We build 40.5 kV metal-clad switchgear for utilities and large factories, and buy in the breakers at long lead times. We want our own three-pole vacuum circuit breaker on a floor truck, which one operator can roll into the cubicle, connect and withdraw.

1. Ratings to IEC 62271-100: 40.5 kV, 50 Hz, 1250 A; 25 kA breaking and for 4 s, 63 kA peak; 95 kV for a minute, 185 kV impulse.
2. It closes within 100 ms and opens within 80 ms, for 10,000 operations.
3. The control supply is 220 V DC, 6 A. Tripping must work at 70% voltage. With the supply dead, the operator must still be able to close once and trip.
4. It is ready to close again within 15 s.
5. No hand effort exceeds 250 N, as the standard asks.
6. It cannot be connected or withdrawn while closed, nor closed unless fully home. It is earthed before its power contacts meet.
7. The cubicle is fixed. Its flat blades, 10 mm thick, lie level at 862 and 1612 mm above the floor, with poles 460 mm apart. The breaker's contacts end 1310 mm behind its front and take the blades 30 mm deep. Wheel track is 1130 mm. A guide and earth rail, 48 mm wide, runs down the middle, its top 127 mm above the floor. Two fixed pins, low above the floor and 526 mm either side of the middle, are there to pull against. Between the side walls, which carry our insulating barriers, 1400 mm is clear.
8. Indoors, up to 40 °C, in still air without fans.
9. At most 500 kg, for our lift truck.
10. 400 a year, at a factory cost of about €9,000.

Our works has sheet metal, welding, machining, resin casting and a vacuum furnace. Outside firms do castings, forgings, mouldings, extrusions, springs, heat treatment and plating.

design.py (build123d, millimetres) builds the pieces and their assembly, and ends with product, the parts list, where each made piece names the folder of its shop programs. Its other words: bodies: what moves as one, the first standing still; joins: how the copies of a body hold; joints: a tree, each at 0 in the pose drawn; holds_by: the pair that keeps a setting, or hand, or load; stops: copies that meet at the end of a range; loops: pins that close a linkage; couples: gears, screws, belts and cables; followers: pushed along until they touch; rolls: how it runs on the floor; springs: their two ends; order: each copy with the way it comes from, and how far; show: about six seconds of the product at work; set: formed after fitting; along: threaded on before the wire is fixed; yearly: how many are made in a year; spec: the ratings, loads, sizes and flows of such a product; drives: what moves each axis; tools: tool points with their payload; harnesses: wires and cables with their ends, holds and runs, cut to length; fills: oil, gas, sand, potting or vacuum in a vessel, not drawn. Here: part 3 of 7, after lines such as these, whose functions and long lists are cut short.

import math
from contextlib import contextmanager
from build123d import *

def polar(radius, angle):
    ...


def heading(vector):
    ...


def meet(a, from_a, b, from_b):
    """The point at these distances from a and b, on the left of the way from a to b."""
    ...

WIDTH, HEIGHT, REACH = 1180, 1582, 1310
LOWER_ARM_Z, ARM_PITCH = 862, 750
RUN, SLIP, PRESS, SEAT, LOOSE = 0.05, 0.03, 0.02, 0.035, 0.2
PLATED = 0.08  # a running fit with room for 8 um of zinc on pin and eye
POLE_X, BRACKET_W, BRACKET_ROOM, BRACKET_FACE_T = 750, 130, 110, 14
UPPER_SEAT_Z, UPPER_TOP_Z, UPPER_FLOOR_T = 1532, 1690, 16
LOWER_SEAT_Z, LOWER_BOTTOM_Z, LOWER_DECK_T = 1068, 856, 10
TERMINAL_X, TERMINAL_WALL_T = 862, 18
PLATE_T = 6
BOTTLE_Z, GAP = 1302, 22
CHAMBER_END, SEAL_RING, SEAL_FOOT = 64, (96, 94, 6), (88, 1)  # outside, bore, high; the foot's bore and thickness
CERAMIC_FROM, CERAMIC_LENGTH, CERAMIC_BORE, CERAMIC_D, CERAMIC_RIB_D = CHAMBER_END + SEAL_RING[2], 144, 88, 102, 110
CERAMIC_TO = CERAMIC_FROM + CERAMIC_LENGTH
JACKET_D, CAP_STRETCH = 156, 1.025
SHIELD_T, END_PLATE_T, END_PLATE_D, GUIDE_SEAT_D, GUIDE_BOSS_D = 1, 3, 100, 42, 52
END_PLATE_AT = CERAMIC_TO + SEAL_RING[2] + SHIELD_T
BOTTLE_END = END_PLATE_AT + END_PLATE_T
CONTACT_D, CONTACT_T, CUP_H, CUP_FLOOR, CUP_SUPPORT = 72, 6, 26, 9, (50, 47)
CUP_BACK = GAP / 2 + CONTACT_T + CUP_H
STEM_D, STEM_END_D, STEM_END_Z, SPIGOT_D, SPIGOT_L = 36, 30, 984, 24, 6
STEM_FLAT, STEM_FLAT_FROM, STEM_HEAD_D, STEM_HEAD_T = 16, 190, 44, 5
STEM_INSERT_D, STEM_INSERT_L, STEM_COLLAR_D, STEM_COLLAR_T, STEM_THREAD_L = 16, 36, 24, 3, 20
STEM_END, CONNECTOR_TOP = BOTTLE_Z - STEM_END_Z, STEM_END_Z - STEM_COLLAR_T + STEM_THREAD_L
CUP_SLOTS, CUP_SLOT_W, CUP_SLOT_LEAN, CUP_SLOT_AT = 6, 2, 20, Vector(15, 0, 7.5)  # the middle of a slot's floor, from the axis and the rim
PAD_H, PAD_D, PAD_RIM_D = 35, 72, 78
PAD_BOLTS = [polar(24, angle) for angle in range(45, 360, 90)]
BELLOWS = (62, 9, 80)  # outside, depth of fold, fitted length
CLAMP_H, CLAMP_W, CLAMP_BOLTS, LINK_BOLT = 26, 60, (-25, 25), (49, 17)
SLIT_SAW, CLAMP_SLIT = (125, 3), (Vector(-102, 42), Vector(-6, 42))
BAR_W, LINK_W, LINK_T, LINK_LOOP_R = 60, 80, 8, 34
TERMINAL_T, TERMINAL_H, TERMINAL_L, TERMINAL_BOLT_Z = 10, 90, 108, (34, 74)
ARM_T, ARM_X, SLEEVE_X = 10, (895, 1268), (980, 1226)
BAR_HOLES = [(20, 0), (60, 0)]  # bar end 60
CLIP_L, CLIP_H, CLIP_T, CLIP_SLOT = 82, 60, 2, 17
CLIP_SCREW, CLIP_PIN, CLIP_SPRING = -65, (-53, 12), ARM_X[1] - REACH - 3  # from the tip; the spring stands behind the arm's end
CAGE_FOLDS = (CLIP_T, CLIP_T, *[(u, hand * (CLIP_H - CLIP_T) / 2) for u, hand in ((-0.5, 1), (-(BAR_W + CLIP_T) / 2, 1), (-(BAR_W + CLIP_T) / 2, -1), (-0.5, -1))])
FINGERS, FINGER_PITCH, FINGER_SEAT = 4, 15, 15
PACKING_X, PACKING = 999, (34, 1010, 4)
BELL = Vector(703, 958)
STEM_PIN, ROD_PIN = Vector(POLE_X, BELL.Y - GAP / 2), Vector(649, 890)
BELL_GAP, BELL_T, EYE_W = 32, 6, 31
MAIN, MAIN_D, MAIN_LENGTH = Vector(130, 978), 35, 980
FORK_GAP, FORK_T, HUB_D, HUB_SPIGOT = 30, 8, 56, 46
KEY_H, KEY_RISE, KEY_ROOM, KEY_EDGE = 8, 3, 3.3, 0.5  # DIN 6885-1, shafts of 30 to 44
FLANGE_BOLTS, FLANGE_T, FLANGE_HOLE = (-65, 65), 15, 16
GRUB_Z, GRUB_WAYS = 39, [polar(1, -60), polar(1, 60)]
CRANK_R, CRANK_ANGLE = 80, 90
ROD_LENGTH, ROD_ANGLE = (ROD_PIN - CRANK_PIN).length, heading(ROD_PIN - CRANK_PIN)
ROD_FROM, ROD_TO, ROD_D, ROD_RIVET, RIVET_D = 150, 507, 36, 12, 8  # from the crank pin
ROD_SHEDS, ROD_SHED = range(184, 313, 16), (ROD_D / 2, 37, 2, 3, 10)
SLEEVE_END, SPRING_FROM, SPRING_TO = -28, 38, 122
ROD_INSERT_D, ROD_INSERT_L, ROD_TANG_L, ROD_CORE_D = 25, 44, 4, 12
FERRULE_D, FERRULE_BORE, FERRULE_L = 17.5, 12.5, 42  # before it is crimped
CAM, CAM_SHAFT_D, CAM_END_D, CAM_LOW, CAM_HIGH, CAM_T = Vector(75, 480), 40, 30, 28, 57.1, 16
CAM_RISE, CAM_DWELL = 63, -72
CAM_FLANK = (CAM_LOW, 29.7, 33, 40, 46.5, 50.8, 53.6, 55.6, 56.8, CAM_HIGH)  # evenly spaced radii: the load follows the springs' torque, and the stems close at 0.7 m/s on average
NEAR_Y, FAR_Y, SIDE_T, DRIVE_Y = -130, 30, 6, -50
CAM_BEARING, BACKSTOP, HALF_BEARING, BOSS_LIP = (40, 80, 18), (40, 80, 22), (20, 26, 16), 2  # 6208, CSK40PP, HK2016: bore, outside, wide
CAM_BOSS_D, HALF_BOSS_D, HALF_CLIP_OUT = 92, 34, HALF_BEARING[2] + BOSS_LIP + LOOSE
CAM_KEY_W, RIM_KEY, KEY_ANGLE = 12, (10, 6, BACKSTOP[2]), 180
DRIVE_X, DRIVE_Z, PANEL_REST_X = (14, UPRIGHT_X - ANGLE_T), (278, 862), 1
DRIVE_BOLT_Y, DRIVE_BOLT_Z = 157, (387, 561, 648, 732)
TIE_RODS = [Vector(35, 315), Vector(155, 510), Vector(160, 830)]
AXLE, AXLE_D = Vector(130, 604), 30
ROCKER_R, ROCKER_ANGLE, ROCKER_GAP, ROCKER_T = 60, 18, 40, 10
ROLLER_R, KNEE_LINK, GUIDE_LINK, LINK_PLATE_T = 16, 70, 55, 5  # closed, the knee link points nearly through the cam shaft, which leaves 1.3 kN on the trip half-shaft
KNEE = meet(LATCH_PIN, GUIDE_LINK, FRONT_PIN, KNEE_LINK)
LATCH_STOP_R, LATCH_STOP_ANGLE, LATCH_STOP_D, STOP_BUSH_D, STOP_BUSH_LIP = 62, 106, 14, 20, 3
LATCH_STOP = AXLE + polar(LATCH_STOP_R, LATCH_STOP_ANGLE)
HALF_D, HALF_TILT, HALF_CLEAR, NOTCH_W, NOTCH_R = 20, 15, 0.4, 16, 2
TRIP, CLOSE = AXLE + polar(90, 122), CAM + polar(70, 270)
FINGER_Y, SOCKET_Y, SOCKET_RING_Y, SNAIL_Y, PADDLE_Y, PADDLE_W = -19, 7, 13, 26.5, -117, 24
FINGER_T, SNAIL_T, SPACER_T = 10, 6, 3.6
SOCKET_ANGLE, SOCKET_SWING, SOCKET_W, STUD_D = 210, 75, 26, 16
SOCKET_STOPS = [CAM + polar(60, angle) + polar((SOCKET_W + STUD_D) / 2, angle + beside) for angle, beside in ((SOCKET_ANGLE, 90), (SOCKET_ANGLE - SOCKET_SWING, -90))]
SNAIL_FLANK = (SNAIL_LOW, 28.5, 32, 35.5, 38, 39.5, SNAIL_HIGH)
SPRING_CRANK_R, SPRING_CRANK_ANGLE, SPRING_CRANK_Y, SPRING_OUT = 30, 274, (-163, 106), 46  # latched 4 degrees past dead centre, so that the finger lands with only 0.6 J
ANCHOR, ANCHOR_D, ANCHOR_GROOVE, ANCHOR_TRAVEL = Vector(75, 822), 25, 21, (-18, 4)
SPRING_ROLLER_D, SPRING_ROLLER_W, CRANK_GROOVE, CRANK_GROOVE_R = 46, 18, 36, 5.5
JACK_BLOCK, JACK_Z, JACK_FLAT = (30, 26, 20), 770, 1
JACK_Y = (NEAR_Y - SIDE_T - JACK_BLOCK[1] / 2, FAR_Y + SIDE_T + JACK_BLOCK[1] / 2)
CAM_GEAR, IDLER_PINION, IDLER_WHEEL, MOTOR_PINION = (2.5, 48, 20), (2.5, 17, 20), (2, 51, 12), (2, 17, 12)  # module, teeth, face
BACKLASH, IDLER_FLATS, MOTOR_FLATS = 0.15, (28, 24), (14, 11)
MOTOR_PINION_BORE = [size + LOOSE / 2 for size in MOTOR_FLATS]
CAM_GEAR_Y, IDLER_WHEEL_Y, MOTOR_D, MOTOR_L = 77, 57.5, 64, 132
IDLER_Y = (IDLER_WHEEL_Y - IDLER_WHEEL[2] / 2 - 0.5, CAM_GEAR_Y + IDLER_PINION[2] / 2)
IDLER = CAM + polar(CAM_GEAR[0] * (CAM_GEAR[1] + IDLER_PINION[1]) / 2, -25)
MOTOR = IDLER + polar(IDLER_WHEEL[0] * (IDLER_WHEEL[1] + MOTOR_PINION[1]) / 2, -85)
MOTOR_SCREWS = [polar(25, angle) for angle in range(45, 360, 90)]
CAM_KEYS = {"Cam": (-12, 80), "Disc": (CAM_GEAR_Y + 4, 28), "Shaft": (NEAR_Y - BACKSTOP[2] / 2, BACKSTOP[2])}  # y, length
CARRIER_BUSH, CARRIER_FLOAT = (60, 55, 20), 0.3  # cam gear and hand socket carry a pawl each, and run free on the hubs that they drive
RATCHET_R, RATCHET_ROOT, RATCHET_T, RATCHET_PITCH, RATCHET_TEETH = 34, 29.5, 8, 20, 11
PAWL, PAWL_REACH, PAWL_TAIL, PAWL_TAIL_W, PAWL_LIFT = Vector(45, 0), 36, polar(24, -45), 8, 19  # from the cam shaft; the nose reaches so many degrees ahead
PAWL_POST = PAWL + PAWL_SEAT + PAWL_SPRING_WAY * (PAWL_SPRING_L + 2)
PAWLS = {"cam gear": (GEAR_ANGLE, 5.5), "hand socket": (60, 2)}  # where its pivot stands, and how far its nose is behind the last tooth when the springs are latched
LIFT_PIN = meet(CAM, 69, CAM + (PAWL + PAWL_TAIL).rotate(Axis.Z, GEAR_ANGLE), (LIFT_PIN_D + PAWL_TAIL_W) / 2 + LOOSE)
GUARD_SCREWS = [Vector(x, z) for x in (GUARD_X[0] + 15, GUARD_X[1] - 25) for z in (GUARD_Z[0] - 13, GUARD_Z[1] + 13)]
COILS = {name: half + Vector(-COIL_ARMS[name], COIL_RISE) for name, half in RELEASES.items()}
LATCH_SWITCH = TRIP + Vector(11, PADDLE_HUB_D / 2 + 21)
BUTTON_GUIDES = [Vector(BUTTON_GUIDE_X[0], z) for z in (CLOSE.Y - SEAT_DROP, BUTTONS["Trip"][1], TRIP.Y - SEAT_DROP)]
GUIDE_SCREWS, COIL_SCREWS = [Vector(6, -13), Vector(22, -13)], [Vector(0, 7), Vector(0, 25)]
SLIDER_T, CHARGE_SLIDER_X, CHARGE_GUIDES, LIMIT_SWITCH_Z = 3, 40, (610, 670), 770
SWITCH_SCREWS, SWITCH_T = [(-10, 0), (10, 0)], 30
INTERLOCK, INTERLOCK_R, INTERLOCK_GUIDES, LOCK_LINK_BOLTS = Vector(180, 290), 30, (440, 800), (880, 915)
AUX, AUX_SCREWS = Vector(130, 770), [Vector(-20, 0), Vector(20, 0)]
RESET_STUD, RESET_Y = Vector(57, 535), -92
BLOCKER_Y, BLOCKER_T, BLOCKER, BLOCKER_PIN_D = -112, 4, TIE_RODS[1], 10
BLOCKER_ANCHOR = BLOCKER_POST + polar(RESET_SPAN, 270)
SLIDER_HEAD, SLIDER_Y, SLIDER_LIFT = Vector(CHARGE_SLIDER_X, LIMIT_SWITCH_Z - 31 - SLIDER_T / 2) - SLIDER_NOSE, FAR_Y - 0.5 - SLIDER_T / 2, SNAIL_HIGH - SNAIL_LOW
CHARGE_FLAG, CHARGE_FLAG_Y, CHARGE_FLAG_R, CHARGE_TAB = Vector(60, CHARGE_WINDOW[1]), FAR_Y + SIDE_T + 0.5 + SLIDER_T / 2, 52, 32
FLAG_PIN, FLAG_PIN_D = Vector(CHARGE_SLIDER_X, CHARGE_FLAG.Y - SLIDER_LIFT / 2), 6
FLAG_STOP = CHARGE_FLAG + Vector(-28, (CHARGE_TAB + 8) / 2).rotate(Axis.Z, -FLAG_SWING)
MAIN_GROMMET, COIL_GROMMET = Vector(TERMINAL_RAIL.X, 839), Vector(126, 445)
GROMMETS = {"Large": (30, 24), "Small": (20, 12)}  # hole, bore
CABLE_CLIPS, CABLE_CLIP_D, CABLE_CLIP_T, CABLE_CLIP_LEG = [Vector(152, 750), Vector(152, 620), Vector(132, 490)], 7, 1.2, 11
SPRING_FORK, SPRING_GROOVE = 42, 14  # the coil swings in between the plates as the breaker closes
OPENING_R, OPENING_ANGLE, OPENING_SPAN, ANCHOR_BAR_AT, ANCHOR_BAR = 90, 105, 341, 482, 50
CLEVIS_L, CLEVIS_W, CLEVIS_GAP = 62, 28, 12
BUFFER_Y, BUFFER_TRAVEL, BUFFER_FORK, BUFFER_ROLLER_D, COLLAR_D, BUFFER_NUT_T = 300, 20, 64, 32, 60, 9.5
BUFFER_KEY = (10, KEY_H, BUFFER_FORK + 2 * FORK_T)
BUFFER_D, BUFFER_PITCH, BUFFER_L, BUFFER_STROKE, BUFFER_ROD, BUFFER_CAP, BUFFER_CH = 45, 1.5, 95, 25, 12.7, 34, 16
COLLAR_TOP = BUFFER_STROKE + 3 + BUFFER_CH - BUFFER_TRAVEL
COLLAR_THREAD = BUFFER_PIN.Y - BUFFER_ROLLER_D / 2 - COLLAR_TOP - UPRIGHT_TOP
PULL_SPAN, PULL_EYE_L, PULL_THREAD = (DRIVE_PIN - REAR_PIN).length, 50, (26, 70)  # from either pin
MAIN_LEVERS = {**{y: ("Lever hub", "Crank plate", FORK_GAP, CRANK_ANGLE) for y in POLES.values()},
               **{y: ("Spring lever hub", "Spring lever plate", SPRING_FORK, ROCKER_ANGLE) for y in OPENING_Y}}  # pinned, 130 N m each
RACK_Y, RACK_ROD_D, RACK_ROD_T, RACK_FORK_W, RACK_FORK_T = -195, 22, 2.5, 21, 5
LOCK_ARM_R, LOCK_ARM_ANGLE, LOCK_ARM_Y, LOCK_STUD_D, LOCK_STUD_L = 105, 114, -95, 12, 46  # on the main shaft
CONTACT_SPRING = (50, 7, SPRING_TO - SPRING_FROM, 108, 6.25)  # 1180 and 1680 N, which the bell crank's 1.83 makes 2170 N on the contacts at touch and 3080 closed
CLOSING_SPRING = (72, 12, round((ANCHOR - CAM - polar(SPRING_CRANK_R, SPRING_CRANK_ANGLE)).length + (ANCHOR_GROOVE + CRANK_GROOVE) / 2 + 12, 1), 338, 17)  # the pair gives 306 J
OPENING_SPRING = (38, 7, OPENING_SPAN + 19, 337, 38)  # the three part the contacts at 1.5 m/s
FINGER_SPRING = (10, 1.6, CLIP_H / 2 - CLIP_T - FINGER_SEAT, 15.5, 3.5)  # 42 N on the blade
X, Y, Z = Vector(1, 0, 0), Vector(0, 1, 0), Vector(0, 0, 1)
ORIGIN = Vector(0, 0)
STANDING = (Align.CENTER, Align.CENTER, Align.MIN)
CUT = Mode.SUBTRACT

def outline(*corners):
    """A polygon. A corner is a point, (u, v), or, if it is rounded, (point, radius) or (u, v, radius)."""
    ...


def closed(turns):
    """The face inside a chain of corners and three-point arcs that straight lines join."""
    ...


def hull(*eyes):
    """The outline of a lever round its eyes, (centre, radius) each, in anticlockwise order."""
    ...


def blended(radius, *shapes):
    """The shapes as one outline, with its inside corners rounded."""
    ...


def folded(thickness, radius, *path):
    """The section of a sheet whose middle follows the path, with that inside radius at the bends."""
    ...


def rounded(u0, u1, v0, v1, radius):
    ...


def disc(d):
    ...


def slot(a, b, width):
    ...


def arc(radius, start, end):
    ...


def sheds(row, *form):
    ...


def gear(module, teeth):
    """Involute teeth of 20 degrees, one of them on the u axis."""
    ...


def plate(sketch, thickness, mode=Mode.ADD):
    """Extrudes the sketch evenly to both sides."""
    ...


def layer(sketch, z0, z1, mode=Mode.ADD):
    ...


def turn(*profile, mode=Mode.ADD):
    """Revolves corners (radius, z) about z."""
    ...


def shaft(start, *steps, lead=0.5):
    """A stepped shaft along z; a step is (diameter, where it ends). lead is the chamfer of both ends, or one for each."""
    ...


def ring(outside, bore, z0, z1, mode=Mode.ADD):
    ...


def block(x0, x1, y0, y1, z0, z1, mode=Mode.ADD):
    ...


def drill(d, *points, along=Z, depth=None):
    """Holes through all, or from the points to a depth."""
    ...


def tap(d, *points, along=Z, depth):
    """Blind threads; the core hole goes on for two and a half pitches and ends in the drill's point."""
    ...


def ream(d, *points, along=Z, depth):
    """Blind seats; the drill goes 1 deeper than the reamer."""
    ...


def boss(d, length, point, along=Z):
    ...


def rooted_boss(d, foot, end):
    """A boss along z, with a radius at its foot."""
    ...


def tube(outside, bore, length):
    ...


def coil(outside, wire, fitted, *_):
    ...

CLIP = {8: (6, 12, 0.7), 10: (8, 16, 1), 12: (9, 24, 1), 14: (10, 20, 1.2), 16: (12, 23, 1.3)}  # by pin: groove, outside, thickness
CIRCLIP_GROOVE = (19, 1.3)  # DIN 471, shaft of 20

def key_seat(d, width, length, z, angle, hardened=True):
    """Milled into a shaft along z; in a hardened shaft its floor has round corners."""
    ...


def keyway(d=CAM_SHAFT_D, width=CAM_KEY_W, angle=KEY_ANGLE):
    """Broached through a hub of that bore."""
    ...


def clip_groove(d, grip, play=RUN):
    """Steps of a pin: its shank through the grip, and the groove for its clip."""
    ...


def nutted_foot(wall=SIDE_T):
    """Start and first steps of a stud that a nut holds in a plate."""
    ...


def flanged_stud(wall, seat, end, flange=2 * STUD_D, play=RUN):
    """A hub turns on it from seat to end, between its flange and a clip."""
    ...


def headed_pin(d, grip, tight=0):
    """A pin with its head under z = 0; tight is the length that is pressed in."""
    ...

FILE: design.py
def make_terminal_pad():
    top = UPPER_SEAT_Z - BOTTLE_Z
    with BuildPart() as part:
        shaft(top - PAD_H, (PAD_D - RUN, BOTTLE_END), (PAD_RIM_D, top), lead=1)
        drill(SPIGOT_D, (0, 0, top - PAD_H), depth=SPIGOT_L)
        tap(12, *[p + Z * top for p in PAD_BOLTS], along=-Z, depth=24)
    return part.part


def make_fixed_stem():
    top = UPPER_SEAT_Z - BOTTLE_Z - PAD_H
    with BuildPart() as part:
        shaft(CUP_BACK - SPIGOT_L, (SPIGOT_D - RUN, CUP_BACK), (STEM_D, top), (SPIGOT_D - RUN, top + SPIGOT_L - 0.5))
    return part.part


def make_moving_stem():
    collar = END_PLATE_AT - BELLOWS[2] - SHIELD_T
    with BuildPart() as part:
        shaft(CUP_BACK - SPIGOT_L, (SPIGOT_D - RUN, CUP_BACK), (STEM_END_D, collar - STEM_HEAD_T), (STEM_HEAD_D, collar), (STEM_D - RUN, STEM_END - CLAMP_H), (STEM_END_D, STEM_END))
        block(STEM_FLAT, 20, -20, 20, STEM_FLAT_FROM, STEM_END, CUT)  # the flat keeps the bellows from being twisted
        ream(STEM_INSERT_D, Z * STEM_END, along=-Z, depth=STEM_INSERT_L + 0.5)
    return part.part


def make_stem_insert():
    """Brazed into the moving stem, so that the connector's thread and its lock nut bear on steel; the opening snatch puts 12 MPa on the soft copper round it."""
    with BuildPart() as part:
        shaft(-STEM_INSERT_L, (STEM_INSERT_D - RUN, 0), (STEM_COLLAR_D, STEM_COLLAR_T))
        tap(12, Z * STEM_COLLAR_T, along=-Z, depth=STEM_THREAD_L + 4)
        drill(4, ORIGIN)  # vents the seat in the furnace
    return part.part


def make_contact_cup():
    """Slanted saw cuts, each over 100 degrees and overlapping the next, lead the current round the wall, which gives an axial field."""
    rim, r, floor = GAP / 2 + CONTACT_T, CONTACT_D / 2, CUP_BACK - CUP_FLOOR
    with BuildPart() as part:
        turn((r - 9, rim), (r, rim), (r, CUP_BACK, 4), (SPIGOT_D / 2, CUP_BACK), (SPIGOT_D / 2, floor), (r - 9, floor, 1))
        with Locations(*[Rot(0, 0, k * 360 / CUP_SLOTS) * Pos(CUP_SLOT_AT + Z * rim) * Rot(CUP_SLOT_LEAN, 0, 0) for k in range(CUP_SLOTS)]):
            Box(r, 2 * CONTACT_D, CUP_SLOT_W, align=(Align.MIN, Align.CENTER, Align.CENTER), mode=CUT)
    return part.part


def make_contact_support():
    """Takes the contact force past the slotted wall, and little of the current."""
    return tube(*CUP_SUPPORT, CUP_H - CUP_FLOOR)


def contact_disc(stock):
    face, back = GAP / 2 - stock, GAP / 2 + CONTACT_T + stock
    with BuildPart() as part:
        turn((0, face), (CONTACT_D / 2, face, 3), (CONTACT_D / 2, back), (0, back))
        with PolarLocations(CONTACT_D / 2, CUP_SLOTS, start_angle=-41):
            Box(36, 2, 2 * CUP_BACK, mode=CUT)
    return part.part


def make_contact_disc():
    return contact_disc(0)


def make_bellows():
    return coil(*BELLOWS)


def make_getter():
    return tube(74, 66, 0.5)


def guide_bore():
    return closed([arc(STEM_D / 2 + 0.05, 27, 333)])


def make_guide_bush():
    """Its collar is caught between end plate and guide plate."""
    with BuildPart() as part:
        shaft(BOTTLE_END - 23, (GUIDE_SEAT_D + 2 * PRESS, BOTTLE_END), (GUIDE_BOSS_D + 6, BOTTLE_Z - LOWER_SEAT_Z - PLATE_T - 1), (GUIDE_BOSS_D, BOTTLE_END + 20))
        layer(guide_bore(), 0, 300, CUT)
    return part.part


def make_jacket():
    """Silicone over the arc chamber, with the mould's seam at its middle."""
    outside = [(JACKET_D / 2, 0.8), (JACKET_D / 2, 68, 4), (60, 69, 2), (56, 82, 2), (CERAMIC_D / 2, 82), (CERAMIC_D / 2, CERAMIC_FROM),
               (SEAL_RING[0] / 2, CERAMIC_FROM), (SEAL_RING[0] / 2, CHAMBER_END), (70, CHAMBER_END, 10)]
    with BuildPart() as part:
        turn((JACKET_D / 2 - 0.8, 0), *outside, *[(r, -z, *corner) for r, z, *corner in outside[::-1]])
    return part.part


def make_end_cap():
    """Moulded under size, so that it grips end plate and terminal pad."""
    top, skirt, neck = BOTTLE_Z - LOWER_SEAT_Z - PLATE_T, round(END_PLATE_D / 2 / CAP_STRETCH, 1), round(PAD_RIM_D / 2 / CAP_STRETCH, 1)
    with BuildPart() as part:
        turn((neck, BOTTLE_END), (skirt, BOTTLE_END), (skirt, CERAMIC_TO), (52, CERAMIC_TO), (52, BOTTLE_END + 3, 2), (45, top, 2), (neck, top))
    return part.part


# ---------------------------------------------------------------- conductors


def make_stem_clamp():
    """Slit through the bore; both bolts pass one jaw and are tapped into the other."""
    half = CLAMP_W / 2
    with BuildPart() as part:
        layer(rounded(-36, LINK_BOLT[0] + 12, -half, half, 3), 0, CLAMP_H)
        drill(STEM_END_D, ORIGIN)
        plate(Plane.XZ * slot(*CLAMP_SLIT, SLIT_SAW[0]), SLIT_SAW[1], CUT)
        for d, way in ((11, -Y), (10, Y)):
            drill(d, *[(x, 0, CLAMP_H / 2) for x in CLAMP_BOLTS], along=way, depth=half)
        drill(8, LINK_BOLT, (LINK_BOLT[0], -LINK_BOLT[1]))
    return part.part


def make_flexible_link():
    """A pack of copper foils with pressed palms. Origin: the stem's axis on top of the clamp."""
    palm, small, half = TERMINAL_X - LINK_T / 2 - POLE_X, 12, LINK_T / 2
    loop = Vector(palm - 8, half - LINK_LOOP_R)
    back = math.degrees(math.acos((8 + small) / (LINK_LOOP_R + small)))
    heel, top = loop + polar(LINK_LOOP_R + small, -back), STEM_END_Z + CLAMP_H
    terminal = LOWER_ARM_Z - ARM_T / 2 - TERMINAL_T - top
    faces = [[[Vector(LINK_BOLT[0] - 13, half + off)], [loop + p for p in arc(LINK_LOOP_R + off, 90, -back)],
              [heel + p for p in arc(small - off, 180 - back, 180)], [Vector(palm + off, LOWER_BOTTOM_Z + 2 - top)]] for off in (-half, half)]
    with BuildPart() as part:
        plate(Plane.XZ * closed(faces[0] + [points[::-1] for points in faces[1][::-1]]), LINK_W)
        drill(9, (LINK_BOLT[0], -LINK_BOLT[1]), LINK_BOLT)
        drill(13.5, *[(0, 0, terminal + z) for z in TERMINAL_BOLT_Z], along=X)
    return part.part


def make_terminal_angle():
    mid = TERMINAL_T / 2
    with BuildPart() as part:
        plate(Plane.XZ * folded(TERMINAL_T, TERMINAL_T, (mid, TERMINAL_H), (mid, mid), (TERMINAL_L, mid)), BAR_W)
        drill(13.5, *[(0, 0, z) for z in TERMINAL_BOLT_Z], along=X)
        drill(13.5, *[(ARM_X[0] - TERMINAL_X + u, v) for u, v in BAR_HOLES])
    return part.part


def bar_section(grown=0):
    w, t = BAR_W / 2 + grown, ARM_T / 2 + grown
    return Plane.YZ * rounded(-w, w, -t, t, 1.5 + grown)


def make_contact_arm():
    with BuildPart() as part:
        extrude(bar_section(), amount=ARM_X[1] - ARM_X[0], dir=X)
        drill(13.5, *BAR_HOLES)  # bar end 60
        for hand in (-1, 1):
            tap(5, (REACH + CLIP_SCREW - ARM_X[0], hand * BAR_W / 2), along=Y * -hand, depth=12)
    return part.part


def make_arm_sleeve():
    with BuildPart() as part:
        extrude(bar_section(2), amount=SLEEVE_X[1] - SLEEVE_X[0], dir=X)
        extrude(bar_section(), amount=SLEEVE_X[1] - SLEEVE_X[0], dir=X, mode=CUT)
    return part.part


def make_clip_cage():
    """Half of a clip's housing. Origin: the clip's tip on the arm's axis."""
    mouth = CLIP_SLOT / 2
    with BuildPart() as part:
        extrude(Plane.YZ * folded(*CAGE_FOLDS), amount=CLIP_L, dir=-X)
        plate(Plane.XZ * outline((0, mouth + 7), (-14, mouth, 6), (-40, mouth, mouth), (-40, -mouth, mouth), (-14, -mouth, 6), (0, -mouth - 7)), 2 * BAR_W, CUT)
        drill(5.5, (CLIP_SCREW, 0, 0), along=Y)
        drill(3, (CLIP_PIN[0], 0, CLIP_PIN[1]), (CLIP_PIN[0], 0, -CLIP_PIN[1]), along=Y)
    return part.part


def finger_forging():
    """The dies part at the spring's seat; sides and ends have 5 degrees of draft."""
    heel, top, half, lean = ARM_T / 2, FINGER_SEAT + 3, FINGER_PITCH / 2 - 0.3, math.tan(math.radians(5))
    drafted = lambda edge, z: edge - lean * abs(z - FINGER_SEAT)
    with BuildPart() as part:
        plate(Plane.XZ * outline((-drafted(77, heel), heel, 3), (-39, heel, 6), (-35, heel + 2, 6), (-28, heel + 2, 8), (-20, heel - 1.4, 8), (drafted(-4, 10), 10, 3), (-4, FINGER_SEAT),
                                 (drafted(-4, top), top, 2), (-drafted(77, top), top, 2), (-77, FINGER_SEAT)), 2 * FINGER_PITCH)
        plate(Plane.YZ * outline(*[(hand * drafted(half, z), z) for hand in (1, -1) for z in (0, FINGER_SEAT, top + 1)[::hand]]), 2 * CLIP_L, Mode.INTERSECT)
        with Locations((CLIP_SPRING, 0, FINGER_SEAT)):
            Cone(5.15, 5.5, top - FINGER_SEAT, align=STANDING, mode=CUT)
    return part.part


def make_contact_finger():
    """It bridges from the arm to the fixed blade, 10 thick; without the blade its spring holds it flat on the arm. The pin only locates it."""
    with BuildPart() as part:
        add(finger_forging())
        drill(5, (CLIP_PIN[0], 0, CLIP_PIN[1] - 0.3), along=Y)
    return part.part


def make_finger_spring():
    return coil(*FINGER_SPRING)


def make_finger_pin():
    """Its shoulders keep it between the halves of the cage."""
    with BuildPart() as part:
        shaft(-BAR_W / 2 - CLIP_T, (3 + PRESS, -BAR_W / 2), (4, BAR_W / 2), (3 + PRESS, BAR_W / 2 + CLIP_T), lead=0.2)
    return part.part


def make_transport_strip():
    """Packing; it is taken off before the breaker goes into its cubicle."""
    with BuildPart() as part:
        Box(*PACKING, align=STANDING)
    return part.part


# ---------------------------------------------------------------- pole linkage


def make_bell_crank_plate():
    with BuildPart() as part:
        plate(hull((ORIGIN, 20), (STEM_PIN - BELL, 13)), BELL_T)
        plate(hull((ORIGIN, 20), (ROD_PIN - BELL, 13)), BELL_T)
        drill(20, ORIGIN)
        drill(12, STEM_PIN - BELL, ROD_PIN - BELL)
    return part.part


def make_bell_crank_hub():
    end = BRACKET_ROOM / 2 - 0.7
    with BuildPart() as part:
        shaft(-end, (20 - LOOSE, -BELL_GAP / 2), (24, BELL_GAP / 2), (20 - LOOSE, end))
        drill(12, ORIGIN)
    return part.part


def make_stem_connector():
    """Screwed into the stem's insert; its tail runs in the guide block. Origin: its pin."""
    with BuildPart() as part:
        shaft(LOWER_BOTTOM_Z - 5 - STEM_PIN.Y, (12 - PLATED, -14), (EYE_W, 14), (12, CONNECTOR_TOP - STEM_PIN.Y), lead=(1, 1.2))
        plate(Plane.XZ * slot((-0.5, 0), (2, 0), 12), 2 * EYE_W, CUT)
    return part.part


def make_rod_core():
    """Glass fibre; the ferrules of insert and tang are crimped onto its ends, as on a composite tension insulator."""
    with BuildPart() as part:
        boss(ROD_CORE_D, ROD_TO - ROD_FROM - ROD_INSERT_L - ROD_TANG_L, Z * ROD_INSERT_L)
    return part.part


def ferrule(floor, crimped):
    """A socket for the core on a solid foot; the dies close its wall onto the core."""
    inside = ROD_CORE_D - 2 * PRESS if crimped else FERRULE_BORE
    r, mouth = math.sqrt(FERRULE_D**2 - FERRULE_BORE**2 + inside**2) / 2, floor + FERRULE_L
    neck = [(FERRULE_D / 2, floor - 1), (r, floor + 1)] * crimped
    turn((0, 0), (FERRULE_D / 2, 0), *neck, (r, mouth, 2), (inside / 2, mouth), (inside / 2, floor), (0, floor))


def rod_insert_body(crimped=True):
    with BuildPart() as part:
        ferrule(ROD_INSERT_L, crimped)
        turn((0, 0), (ROD_INSERT_D / 2, 0), (ROD_INSERT_D / 2, ROD_INSERT_L - ROD_TANG_L, 2), (0, ROD_INSERT_L - ROD_TANG_L))
    return part.part


def make_rod_insert(crimped=True):
    with BuildPart() as part:
        add(rod_insert_body(crimped))
        tap(16, ORIGIN, depth=28)
    return part.part


def make_rod_tang(crimped=True):
    with BuildPart() as part:
        ferrule(ROD_TANG_L, crimped)
        shaft(-2 * ROD_RIVET, (18 - RUN, 0.5), lead=(1, 0.5))
        drill(RIVET_D, (0, 0, -ROD_RIVET), along=X)
    return part.part


def tang_in_rod():
    return Pos(0, 0, ROD_TO - ROD_FROM) * Rot(180, 0, 0) * make_rod_tang()


def make_insulating_rod():
    length, r = ROD_TO - ROD_FROM, ROD_D / 2
    with BuildPart() as part:
        turn((0, 0), (r, 0, 2), *sheds(ROD_SHEDS, *ROD_SHED), (r, length, 2), (0, length))
        drill(ROD_CORE_D, ORIGIN)
        add([rod_insert_body(), tang_in_rod()], mode=CUT)
    return part.part


def make_rod_eye():
    pin = ROD_LENGTH - ROD_TO
    with BuildPart() as part:
        shaft(0, (35, pin + 13), lead=2)
        for hand in (-1, 1):
            block(hand * EYE_W / 2, hand * 20, -20, 20, 0, 60, CUT)
        drill(18, ORIGIN, depth=2 * ROD_RIVET + 1)
        drill(RIVET_D, (0, 0, ROD_RIVET), along=X)
        drill(12, (0, 0, pin), along=X)
    return part.part


def make_spring_rod():
    """The crank pin runs on in the slot after the contacts touch. A keeper on its end holds sleeve and spring while that pin is out."""
    with BuildPart() as part:
        shaft(SLEEVE_END - LOOSE, (22 - PLATED, SPRING_TO), (CONTACT_SPRING[0], SPRING_TO + 7), (16, ROD_FROM + 24), lead=1.5)
        plate(Plane.YZ * slot((0, 0), (0, 14), 12), 30, CUT)
        tap(8, (0, 0, SLEEVE_END - LOOSE), depth=15)
    return part.part


def make_spring_sleeve():
    with BuildPart() as part:
        shaft(SLEEVE_END, (FORK_GAP - 0.4, SPRING_FROM - 6), (CONTACT_SPRING[0], SPRING_FROM), (33, SPRING_FROM + 25))
        drill(22, ORIGIN)
        drill(12, ORIGIN, along=X)
    return part.part


def make_contact_spring():
    return coil(*CONTACT_SPRING)


def make_pivot_pin():
    """Ground bar with a clip at each end."""
    (groove, _, clip), half = CLIP[12], BRACKET_W / 2 + 0.2
    with BuildPart() as part:
        shaft(-half - 4, (12 - PLATED, -half - clip - 0.05), (groove, -half), (12 - PLATED, half), (groove, half + clip + 0.05), (12 - PLATED, half + 4))
    return part.part


def make_bell_pin():
    return headed_pin(12, BELL_GAP + 2 * BELL_T, BELL_T)


def make_crank_pin():
    return headed_pin(12, FORK_GAP + 2 * FORK_T)


def make_fork_pin():
    return headed_pin(12, RACK_FORK_W)


# ---------------------------------------------------------------- main shaft, opening springs and buffer


def make_main_shaft():
    """Each pin and key lies along its lever, where the bending stress is least."""
    with BuildPart() as part:
        shaft(-MAIN_LENGTH / 2, (MAIN_D - RUN, MAIN_LENGTH / 2), lead=1.5)
        for y, (*_, angle) in MAIN_LEVERS.items():
            drill(12, (0, 0, -y), along=polar(1, angle))
        for angle in (ROCKER_ANGLE, ROCKER_ANGLE + 180):
            key_seat(MAIN_D, BUFFER_KEY[0], BUFFER_KEY[2], -BUFFER_Y, angle, hardened=False)
    return part.part


def hub_blank(gap):
    shaft(-gap / 2 - FORK_T, (HUB_SPIGOT - LOOSE, -gap / 2), (HUB_D, gap / 2), (HUB_SPIGOT - LOOSE, gap / 2 + FORK_T))
    drill(MAIN_D, ORIGIN)


def pinned_hub(gap):
    with BuildPart() as part:
        hub_blank(gap)
        drill(12, ORIGIN, along=X)
    return part.part


def make_lever_hub():
    return pinned_hub(FORK_GAP)


def make_spring_lever_hub():
    return pinned_hub(SPRING_FORK)


def make_buffer_hub():
    """Two keys take the buffer's 800 N m; a set screw keeps it in its place."""
    with BuildPart() as part:
        hub_blank(BUFFER_FORK)
        for angle in (0, 180):
            keyway(MAIN_D, BUFFER_KEY[0], angle)
        drill(8, ORIGIN, along=Y, depth=HUB_D)
    return part.part


def lever_plate(radius, pin, seat=HUB_SPIGOT):
    with BuildPart() as part:
        plate(hull((ORIGIN, 32), (X * radius, 16)), FORK_T)
        drill(seat, ORIGIN)
        drill(pin, X * radius)
    return part.part


def make_crank_plate():
    return lever_plate(CRANK_R, 12)


def make_drive_lever_plate():
    """Welded to the shaft, since the whole 770 N m enters here."""
    return lever_plate(ROCKER_R, 16, MAIN_D + LOOSE - RUN)


def make_lock_arm():
    """Welded to the shaft. Its stud leaves the lock link's gate only in the last 6 degrees of opening."""
    return lever_plate(LOCK_ARM_R, LOCK_STUD_D + LOOSE, MAIN_D + LOOSE - RUN)


def make_lock_stud():
    with BuildPart() as part:
        boss(LOCK_STUD_D, LOCK_STUD_L, ORIGIN)
    return part.part


def make_spring_lever_plate():
    return lever_plate(OPENING_R, 16)


def make_lever_pin():
    return headed_pin(16, FORK_GAP + 2 * FORK_T)


def make_spring_lever_pin():
    """Its groove keeps the spring's hook in the middle of the fork."""
    with BuildPart() as part:
        add(headed_pin(16, SPRING_FORK + 2 * FORK_T))
        hook_groove(SPRING_GROOVE, OPENING_SPRING[1], SPRING_FORK / 2 + FORK_T, 0.8)
    return part.part


def make_flange_bearing_housing():
    low, high = (X * u for u in FLANGE_BOLTS)
    with BuildPart() as part:
        layer(hull((high, 15.5), (ORIGIN, 45), (low, 15.5), (ORIGIN, 45)), 0, FLANGE_T)
        turn((0, FLANGE_T), (43, FLANGE_T), (41.4, 34), (34, 34), (34, 29), (0, 29))
        boss(7, 51, (0, 0, 25.5), along=polar(1, 50))  # grease nipple
        drill(46.2, ORIGIN)
        drill(77, ORIGIN, depth=5)
        drill(FLANGE_HOLE, high, low)
    return part.part


def make_flange_bearing_ring():
    with BuildPart() as part:
        ring(46.1, MAIN_D, 1.5, 44.4)
        for way in GRUB_WAYS:
            drill(8, Z * GRUB_Z, along=way, depth=MAIN_D)
    return part.part


def make_shear_sleeve():
    """Fills the flange's wide hole round its bolt, so that the bearing cannot shift."""
    return tube(FLANGE_HOLE - LOOSE / 2, 12.2, FLANGE_T - 0.5)


def make_opening_spring():
    return coil(*OPENING_SPRING)

def make_spring_clevis():
    """Its mouth takes the spring's eye. Origin: its pin."""
    with BuildPart() as part:
        plate(Plane.XZ * outline((-CLEVIS_W / 2, -10), (CLEVIS_W / 2, -10), (CLEVIS_W / 2, 32, 6), (10, 40, 6), (10, CLEVIS_L), (-10, CLEVIS_L), (-10, 40, 6), (-CLEVIS_W / 2, 32, 6)), 20)
        plate(Plane.XZ * slot((0, -20), (0, 18), CLEVIS_GAP), 20, CUT)
        drill(10, ORIGIN, along=X)
        tap(12, (0, 0, CLEVIS_L), along=-Z, depth=26)
    return part.part


def make_clevis_pin():
    return headed_pin(10, CLEVIS_W)


def make_buffer_body():
    high = (Align.CENTER, Align.CENTER, Align.MAX)
    with BuildPart() as body:
        Cylinder(BUFFER_D / 2 - BUFFER_PITCH, BUFFER_L, align=high)
        with Locations((0, 0, -3)):
            Cylinder(BUFFER_D / 2, BUFFER_L - 3 - 0.4 * BUFFER_D, align=high)
        with Locations((0, 0.37 * BUFFER_D + 5, 0.3 * BUFFER_D - BUFFER_L), (0, -0.37 * BUFFER_D - 5, 0.3 * BUFFER_D - BUFFER_L)):
            Box(BUFFER_D, 10, BUFFER_D, align=high, mode=Mode.SUBTRACT)  # spanner flats
        Cylinder(BUFFER_ROD / 2 + 0.1, BUFFER_STROKE + 2 * BUFFER_ROD + 2, align=high, mode=Mode.SUBTRACT)
    return body.part


def make_buffer_rod():
    with BuildPart() as rod:
        with Locations((0, 0, -2 * BUFFER_ROD)):
            Cylinder(BUFFER_ROD / 2, BUFFER_STROKE + 3 + 2 * BUFFER_ROD, align=(Align.CENTER, Align.CENTER, Align.MIN))
        with Locations((0, 0, BUFFER_STROKE + 3)):
            Cylinder(BUFFER_CAP / 2, BUFFER_CH, align=(Align.CENTER, Align.CENTER, Align.MIN))
        chamfer(rod.edges().group_by(Axis.Z)[-1], 0.3 * BUFFER_CH)
    return rod.part


def make_buffer_nut():
    return tube(57, BUFFER_D, BUFFER_NUT_T)


def make_stop_collar():
    """Holds the buffer and stands on the shelf; the lever's roller lands across its bore, which ends the opening stroke."""
    with BuildPart() as part:
        shaft(-COLLAR_THREAD, (COLLAR_D, COLLAR_TOP))
        drill(BUFFER_CAP + 2, ORIGIN)
        drill(BUFFER_D - BUFFER_PITCH, (0, 0, -COLLAR_THREAD), depth=COLLAR_THREAD + 4)
        drill(BUFFER_D, (0, 0, -COLLAR_THREAD), depth=COLLAR_THREAD)
    return part.part


def make_buffer_roller():
    with BuildPart() as part:
        shaft(LOOSE - BUFFER_FORK / 2, (BUFFER_ROLLER_D, BUFFER_FORK / 2 - LOOSE))
        drill(12, ORIGIN)
    return part.part


def make_buffer_pin():
    return headed_pin(12, BUFFER_FORK + 2 * FORK_T)


def make_pull_rod():
    tip, shoulder = PULL_THREAD
    with BuildPart() as part:
        shaft(tip, (16, shoulder), (20, PULL_SPAN - shoulder), (16, PULL_SPAN - tip), lead=1.5)
    return part.part


def make_pull_rod_eye():
    with BuildPart() as part:
        plate(outline((-15, -15, 15), (PULL_EYE_L, -15), (PULL_EYE_L, 15), (-15, 15, 15)), FORK_GAP - 1)
        drill(16, ORIGIN)
        tap(16, (PULL_EYE_L, 0), along=-X, depth=28)
    return part.part


# ---------------------------------------------------------------- spring drive


def side_folds(hand, inner_y):
    back, mid = DRIVE_X[1] - CAM.X - SIDE_T / 2, hand * SIDE_T / 2
    return SIDE_T, 8, (DRIVE_X[0] - CAM.X, mid), (back, mid), (back, inner_y + hand * (DRIVE_BOLT_Y + 16))


def side_plate(hand, inner_y):
    """Origin: the cam shaft on the inner face. hand: the way of the flange along z."""
    with BuildPart() as part:
        extrude(Pos(0, DRIVE_Z[0] - CAM.Y) * (Plane.XZ * folded(*side_folds(hand, inner_y))), amount=DRIVE_Z[1] - DRIVE_Z[0], dir=Y)
        layer(rounded(PANEL_REST_X - CAM.X, 0, -40, 40, 5), *sorted((0, hand * SIDE_T)))  # a panel that is pushed in rests here, clear of what turns
        drill(11, *[(0, z - CAM.Y, inner_y + hand * DRIVE_BOLT_Y) for z in DRIVE_BOLT_Z], along=X)
        drill(CAM_BOSS_D, ORIGIN)
        drill(HALF_BOSS_D, TRIP - CAM, CLOSE - CAM)
        plate(slot(*[ANCHOR - CAM + Y * end for end in ANCHOR_TRAVEL], ANCHOR_D + LOOSE), 2 * SIDE_T, CUT)
        drill(18, AXLE - CAM)
        drill(9, *[p - CAM for p in TIE_RODS])
        drill(STOP_BUSH_D, LATCH_STOP - CAM)
    return part.part


def make_right_drive_plate():
    with BuildPart() as part:
        add(side_plate(1, NEAR_Y))
        drill(5.5, *[g + p - CAM for g in BUTTON_GUIDES for p in GUIDE_SCREWS], *[foot + p - CAM for foot in COILS.values() for p in COIL_SCREWS])
        drill(6, *[Vector(INTERLOCK.X, z) - CAM for z in (INTERLOCK.Y, *INTERLOCK_GUIDES)])
        drill(8, RESET_STUD - CAM, BLOCKER_ANCHOR - CAM)
        drill(GROMMETS["Large"][0], MAIN_GROMMET - CAM)
        drill(GROMMETS["Small"][0], COIL_GROMMET - CAM)
        drill(MOTOR_D + 4, MOTOR - CAM)  # room to draw the motor off its seat
        drill(4, *[p + X * CABLE_CLIP_LEG - CAM for p in CABLE_CLIPS], *[LATCH_SWITCH + Vector(p) - CAM for p in SWITCH_SCREWS])
    return part.part


def make_left_drive_plate():
    with BuildPart() as part:
        add(side_plate(-1, FAR_Y))
        drill(30, MOTOR - CAM)
        drill(12, *[p - CAM for p in (IDLER, LIFT_PIN, *SOCKET_STOPS)])
        drill(6, *[Vector(CHARGE_SLIDER_X, z) - CAM for z in CHARGE_GUIDES], CHARGE_FLAG - CAM, FLAG_STOP - CAM)
        plate(slot(FLAG_PIN - CAM, FLAG_PIN - CAM + Y * SLIDER_LIFT, FLAG_PIN_D + 2), 2 * SIDE_T, CUT)
        drill(5.5, *[MOTOR + p - CAM for p in MOTOR_SCREWS], *[AUX + p - CAM for p in AUX_SCREWS])
        drill(5, *[p - CAM for p in GUARD_SCREWS])
        drill(4, *[Vector(CHARGE_SLIDER_X + u, LIMIT_SWITCH_Z + v) - CAM for u, v in SWITCH_SCREWS])
    return part.part


def bearing_boss(spigot, outside, lip, seat, wide):
    """The bearing is pressed in up to the lip."""
    with BuildPart() as part:
        shaft(0, (spigot - LOOSE, SIDE_T), (outside, wide + BOSS_LIP))
        drill(lip, ORIGIN)
        drill(seat - SEAT, ORIGIN, depth=wide)
    return part.part


def cam_boss(_, seat, wide):
    return bearing_boss(CAM_BOSS_D, CAM_BOSS_D + 4, seat - 8, seat, wide)


def make_cam_shaft_boss():
    return cam_boss(*CAM_BEARING)


def make_backstop_boss():
    """Keyed to the one-way bearing, which keeps the cam shaft from running back."""
    with BuildPart() as part:
        add(cam_boss(*BACKSTOP))
        keyway(BACKSTOP[1], RIM_KEY[0], 0)
    return part.part


def make_half_shaft_boss():
    return bearing_boss(HALF_BOSS_D, HALF_BOSS_D + 6, HALF_D + 1, *HALF_BEARING[1:])


def make_cam_bearing_inner():
    return tube(56, CAM_SHAFT_D, CAM_BEARING[2])


def make_cam_bearing_outer():
    return tube(CAM_BEARING[1], 56.1, CAM_BEARING[2])


def make_half_shaft_bearing():
    return tube(HALF_BEARING[1], HALF_D, HALF_BEARING[2])


def between_plates(d, spigot=None, out=(0, 0), screw=None):
    """A bar from one drive plate to the other, with spigots that enter them."""
    near, far = -NEAR_Y + out[0], -FAR_Y - out[1]
    with BuildPart() as part:
        shaft(far, *([(spigot - RUN, -FAR_Y), (d, -NEAR_Y), (spigot - RUN, near)] if spigot else [(d, near)]))
        if screw:
            tap(screw, (0, 0, far), depth=screw + 12)
            tap(screw, (0, 0, near), along=-Z, depth=screw + 12)
    return part.part


def make_tie_rod():
    return between_plates(16, screw=8)


def make_blocker_rod():
    """The tie rod on which the closing blocker swings between two clips."""
    groove, outside, clip = CLIP[16]
    with BuildPart() as part:
        add(make_tie_rod())
        for hand in (-1, 1):
            ring(outside, groove, *sorted(hand * (BLOCKER_T / 2 + off) - BLOCKER_Y for off in (0.2, 0.25 + clip)), CUT)
    return part.part


def make_rocker_axle():
    return between_plates(AXLE_D - RUN, 18, (SIDE_T - 0.5, SIDE_T - 0.5), screw=12)


def make_latch_stop_rod():
    """Lies in two soft bushes, which take the blow of the tripped latch."""
    (groove, _, clip), half = CLIP[10], (FAR_Y - NEAR_Y) / 2
    out = half + SIDE_T + STOP_BUSH_LIP
    with BuildPart() as part:
        shaft(-out - 4, (10 - RUN, -out - 0.25 - clip), (groove, -out - 0.2), (10 - RUN, -half), (LATCH_STOP_D, half), *clip_groove(10, out), (10 - RUN, out + 4))
    return part.part


def make_stop_bush():
    with BuildPart() as part:
        shaft(0, (STOP_BUSH_D, SIDE_T), (STOP_BUSH_D + 4, SIDE_T + STOP_BUSH_LIP))
        drill(10, ORIGIN)
    return part.part


def hook_groove(d, wire, at, radius=None):
    half, radius = wire / 2 + 0.3, radius or 1.5 * (wire > 4)
    turn((d / 2, at - half, radius), (d / 2 + wire, at - half), (d / 2 + wire, at + half), (d / 2, at + half, radius), mode=CUT)


def make_spring_anchor():
    """Two jack screws raise it in its slots, to tension the springs and to set the closing speed."""
    near, far = SPRING_CRANK_Y[0] - SPRING_OUT, SPRING_CRANK_Y[1] + SPRING_OUT
    with BuildPart() as part:
        add(between_plates(30, ANCHOR_D, (NEAR_Y - near + 10, far - FAR_Y + 10)))
        for y in (near, far):
            hook_groove(ANCHOR_GROOVE, CLOSING_SPRING[1], -y)
        for y in JACK_Y:
            block(-ANCHOR_D, ANCHOR_D, -ANCHOR_D, JACK_FLAT - ANCHOR_D / 2, -y - 8, -y + 8, CUT)
    return part.part


def make_jack_block():
    with BuildPart() as part:
        Box(*JACK_BLOCK, align=STANDING)
        drill(12, ORIGIN)
    return part.part


def cross_hole(d, z=0):
    drill(d, (0, 0, z), along=polar(1, SPRING_CRANK_ANGLE + 90))


def make_cam_shaft():
    """No hole weakens it between the bearings."""
    near, far = (-y for y in SPRING_CRANK_Y)
    with BuildPart() as part:
        shaft(far - 7, (CAM_END_D - SLIP, far + 7), (CAM_SHAFT_D - SLIP, near - 7), (CAM_END_D - SLIP, near + 7), lead=1)
        for z in (near, far):
            cross_hole(8, z)
        for y, length in CAM_KEYS.values():
            key_seat(CAM_SHAFT_D, CAM_KEY_W, length, -y, KEY_ANGLE)
    return part.part


def make_cam_spacer():
    return tube(46, CAM_SHAFT_D + LOOSE, DRIVE_Y - CAM_T / 2 - NEAR_Y - LOOSE)


def lobe(radii, rise, dwell, drop, step):
    """A cam that rises clockwise through the radii, from the angle rise to the angle dwell, and falls at a face that lies step beside the angle drop."""
    low, *_, high = radii
    top, foot = (drop + math.degrees(math.asin(step / r)) for r in (high, low))
    flank = [polar(radius, rise + (dwell - rise) * k / (len(radii) - 1)) for k, radius in enumerate(radii)]
    with BuildSketch() as sketch:
        with BuildLine():
            Spline(*flank, tangents=(polar(1, rise - 90), polar(1, dwell - 90)), tangent_scalars=(1, 1))
            ThreePointArc(*arc(high, dwell, top - 360))
            Line(polar(high, top), polar(low, foot))
            ThreePointArc(*arc(low, foot, rise))
        make_face()
    return sketch.sketch


def make_closing_cam():
    """The dwell keeps the breaker closed through the next charging stroke; the open roller resets behind the drop."""
    with BuildPart() as part:
        plate(blended(10, lobe(CAM_FLANK, CAM_RISE, CAM_DWELL, heading(KNEE - CAM), ROLLER_R + 1.5)), CAM_T)
        layer(hull((ORIGIN, 26), (polar(14, KEY_ANGLE), 17)), DRIVE_Y - FINGER_Y + FINGER_T / 2, 0)
        fillet([edge for face in part.faces().filter_by(Axis.Z) for wire in face.inner_wires() for edge in wire.edges()], 1)
        drill(CAM_SHAFT_D, ORIGIN)
        keyway()
    return part.part


def catch(pivot, half):
    """Radius and angle of the tip that rests on a half-shaft."""
    radius = (half - pivot).length - HALF_CLEAR
    return radius, heading(meet(half, HALF_D / 2, pivot, radius) - pivot)


def make_stop_finger():
    """Its hub reaches to the ratchet wheel."""
    radius, face = catch(CAM, CLOSE)
    with BuildPart() as part:
        plate(blended(10, closed([[ORIGIN], [polar(27, face - 85)], arc(radius, face - 8, face)]), disc(62)), FINGER_T)
        rooted_boss(58, -FINGER_T / 2, FINGER_Y - SOCKET_RING_Y + CARRIER_BUSH[2] / 2 + CARRIER_FLOAT + RATCHET_T)
        drill(CAM_SHAFT_D, ORIGIN)
        keyway()
    return part.part


def make_charge_cam():
    with BuildPart() as part:
        plate(blended(1.6, lobe(SNAIL_FLANK, 75, -60, 90, 1.6)), SNAIL_T)
        drill(CAM_SHAFT_D, ORIGIN)
        keyway()
    return part.part


def make_spring_crank():
    pin = polar(SPRING_CRANK_R, SPRING_CRANK_ANGLE)
    with BuildPart() as part:
        plate(hull((ORIGIN, 25), (pin, 17)), 14)
        drill(CAM_END_D, ORIGIN)
        drill(20, pin)
        cross_hole(8)
        drill(5, pin, along=polar(1, SPRING_CRANK_ANGLE + 90))
    return part.part


def make_spring_crank_pin():
    half, (groove, wide) = SPRING_ROLLER_W / 2 + LOOSE, CIRCLIP_GROOVE
    with BuildPart() as part:
        shaft(-7, (20 + 2 * PRESS, 7), (24, SPRING_OUT - half), (HALF_D - SLIP, SPRING_OUT + half), (groove, SPRING_OUT + half + wide), (HALF_D - SLIP, SPRING_OUT + half + 4))
        drill(5, ORIGIN, along=Y)
    return part.part


def make_spring_roller():
    """Lies still in the spring's hook, while the crank pin turns in its needle bearing."""
    with BuildPart() as part:
        shaft(-SPRING_ROLLER_W / 2, (SPRING_ROLLER_D, SPRING_ROLLER_W / 2))
        hook_groove(CRANK_GROOVE, CLOSING_SPRING[1], 0, CRANK_GROOVE_R)
        drill(HALF_BEARING[1] - SEAT, ORIGIN)
    return part.part


def make_closing_spring():
    return coil(*CLOSING_SPRING)


def make_one_way_inner():
    with BuildPart() as part:
        ring(56, CAM_SHAFT_D, 0, BACKSTOP[2])
        ring(66, CAM_SHAFT_D, 3, BACKSTOP[2] - 3)  # balls and sprags
        keyway()
    return part.part


def make_one_way_outer():
    _, outside, wide = BACKSTOP
    with BuildPart() as part:
        ring(outside, 56.1, 0, wide)
        ring(66.1, 56, 2.95, wide - 2.95, CUT)
        block(outside / 2 - KEY_RISE, outside, -RIM_KEY[0] / 2, RIM_KEY[0] / 2, 0, wide, CUT)
    return part.part


def carrier_holes(angle=0):
    """Seats of the bush, and of a pawl's stud and post."""
    drill(CARRIER_BUSH[0], ORIGIN)
    drill(10, PAWL.rotate(Axis.Z, angle))
    drill(8, PAWL_POST.rotate(Axis.Z, angle))


def make_carrier_bush():
    return tube(CARRIER_BUSH[0] + SEAT, *CARRIER_BUSH[1:])


def make_gear_spacer():
    return tube(50, CAM_SHAFT_D + LOOSE, SPACER_T)


def make_gear_collar():
    """Stands on the bearing's inner ring; its flange keeps the cam gear on the drive disc."""
    length = CAM_GEAR_Y - CARRIER_BUSH[2] / 2 - CARRIER_FLOAT - FAR_Y - CAM_BEARING[2]
    with BuildPart() as part:
        shaft(0, (50, length - 2), (66, length))
        drill(CAM_SHAFT_D + LOOSE, ORIGIN)
    return part.part


def make_shim_ring():
    return tube(50, CAM_SHAFT_D, FAR_Y - SNAIL_Y - SNAIL_T / 2)


def make_hand_socket():
    """Takes the loose charging bar, 800 long, which is 16 thick in here and 25 outside. Origin: the middle of its ring."""
    angle, half, bar = PAWLS["hand socket"][0] - SOCKET_ANGLE, SOCKET_W / 2, SOCKET_RING_Y - SOCKET_Y
    with BuildPart() as part:
        plate(blended(10, hull((ORIGIN, 38), (PAWL_POST.rotate(Axis.Z, angle), 9), (PAWL.rotate(Axis.Z, angle), 12)), rounded(0, 68, -half, half, 2)), CARRIER_BUSH[2])
        layer(rounded(RATCHET_R + 1, 68, -half, half, 2), 0, bar + 12)
        carrier_holes(angle)
        drill(16.5, (68, 0, bar), along=-X, depth=27)
    return part.part


def make_cam_gear():
    with BuildPart() as part:
        plate(gear(*CAM_GEAR[:2]), CAM_GEAR[2])
        carrier_holes()
    return part.part


def two_flats(d, flats):
    cut = math.degrees(math.asin(flats / d))
    return closed([arc(d / 2, -cut, cut), arc(d / 2, 180 - cut, 180 + cut)])


def make_idler_pinion():
    with BuildPart() as part:
        plate(gear(*IDLER_PINION[:2]), IDLER_PINION[2])
        layer(two_flats(IDLER_FLATS[0] + PRESS, IDLER_FLATS[1]), 0, CAM_GEAR_Y - IDLER_Y[0])
        drill(18, ORIGIN)
    return part.part


def make_idler_bush():
    return tube(18 + SEAT, 16, 15)


def make_idler_wheel():
    with BuildPart() as part:
        plate(gear(*IDLER_WHEEL[:2]), IDLER_WHEEL[2])
        plate(two_flats(*IDLER_FLATS), IDLER_WHEEL[2], CUT)
    return part.part


def make_idler_stud():
    return flanged_stud(SIDE_T, *[y - FAR_Y - SIDE_T for y in IDLER_Y], flange=45)


def make_socket_stop():
    with BuildPart() as part:
        shaft(*nutted_foot(), (26, 6), (STUD_D, FAR_Y - SOCKET_Y + 10), lead=1)
    return part.part


def make_motor_pinion():
    """Slides onto the motor's flats, where a clip holds it."""
    with BuildPart() as part:
        plate(gear(*MOTOR_PINION[:2]), MOTOR_PINION[2])
        plate(two_flats(*MOTOR_PINION_BORE), MOTOR_PINION[2], CUT)
    return part.part


def toothed_hub(hand, rim=None):
    """Keyed to the cam shaft; a pawl's carrier runs on it, and the rim lies beside that on the side hand."""
    half = CARRIER_BUSH[2] / 2 + CARRIER_FLOAT
    with BuildPart() as part:
        layer(rim or disc(2 * RATCHET_R), *sorted((hand * half, hand * (half + RATCHET_T))))
        plate(disc(CARRIER_BUSH[1] - RUN), 2 * half)
        drill(CAM_SHAFT_D, ORIGIN)
        keyway()
    return part.part


def ratchet(carrier, teeth, pitch, land):
    last = sum(PAWLS[carrier]) + PAWL_REACH
    row = [corner for k in range(teeth) for corner in ([polar(RATCHET_ROOT, last + k * pitch)], arc(RATCHET_R, last + k * pitch, last + k * pitch + land))]
    return blended(1.6, closed(row[1:] + [arc(RATCHET_ROOT, last + teeth * pitch, last + 360)]))


def make_ratchet_wheel():
    """Its teeth end just past dead centre, so that the hand bar cannot drive the shaft into its latch."""
    return toothed_hub(1, ratchet("hand socket", RATCHET_TEETH, RATCHET_PITCH, 2))


def make_drive_disc():
    """The cam gear's pawl pushes its one tooth over dead centre, and is then thrown out."""
    return toothed_hub(-1, ratchet("cam gear", 1, 45, 20))
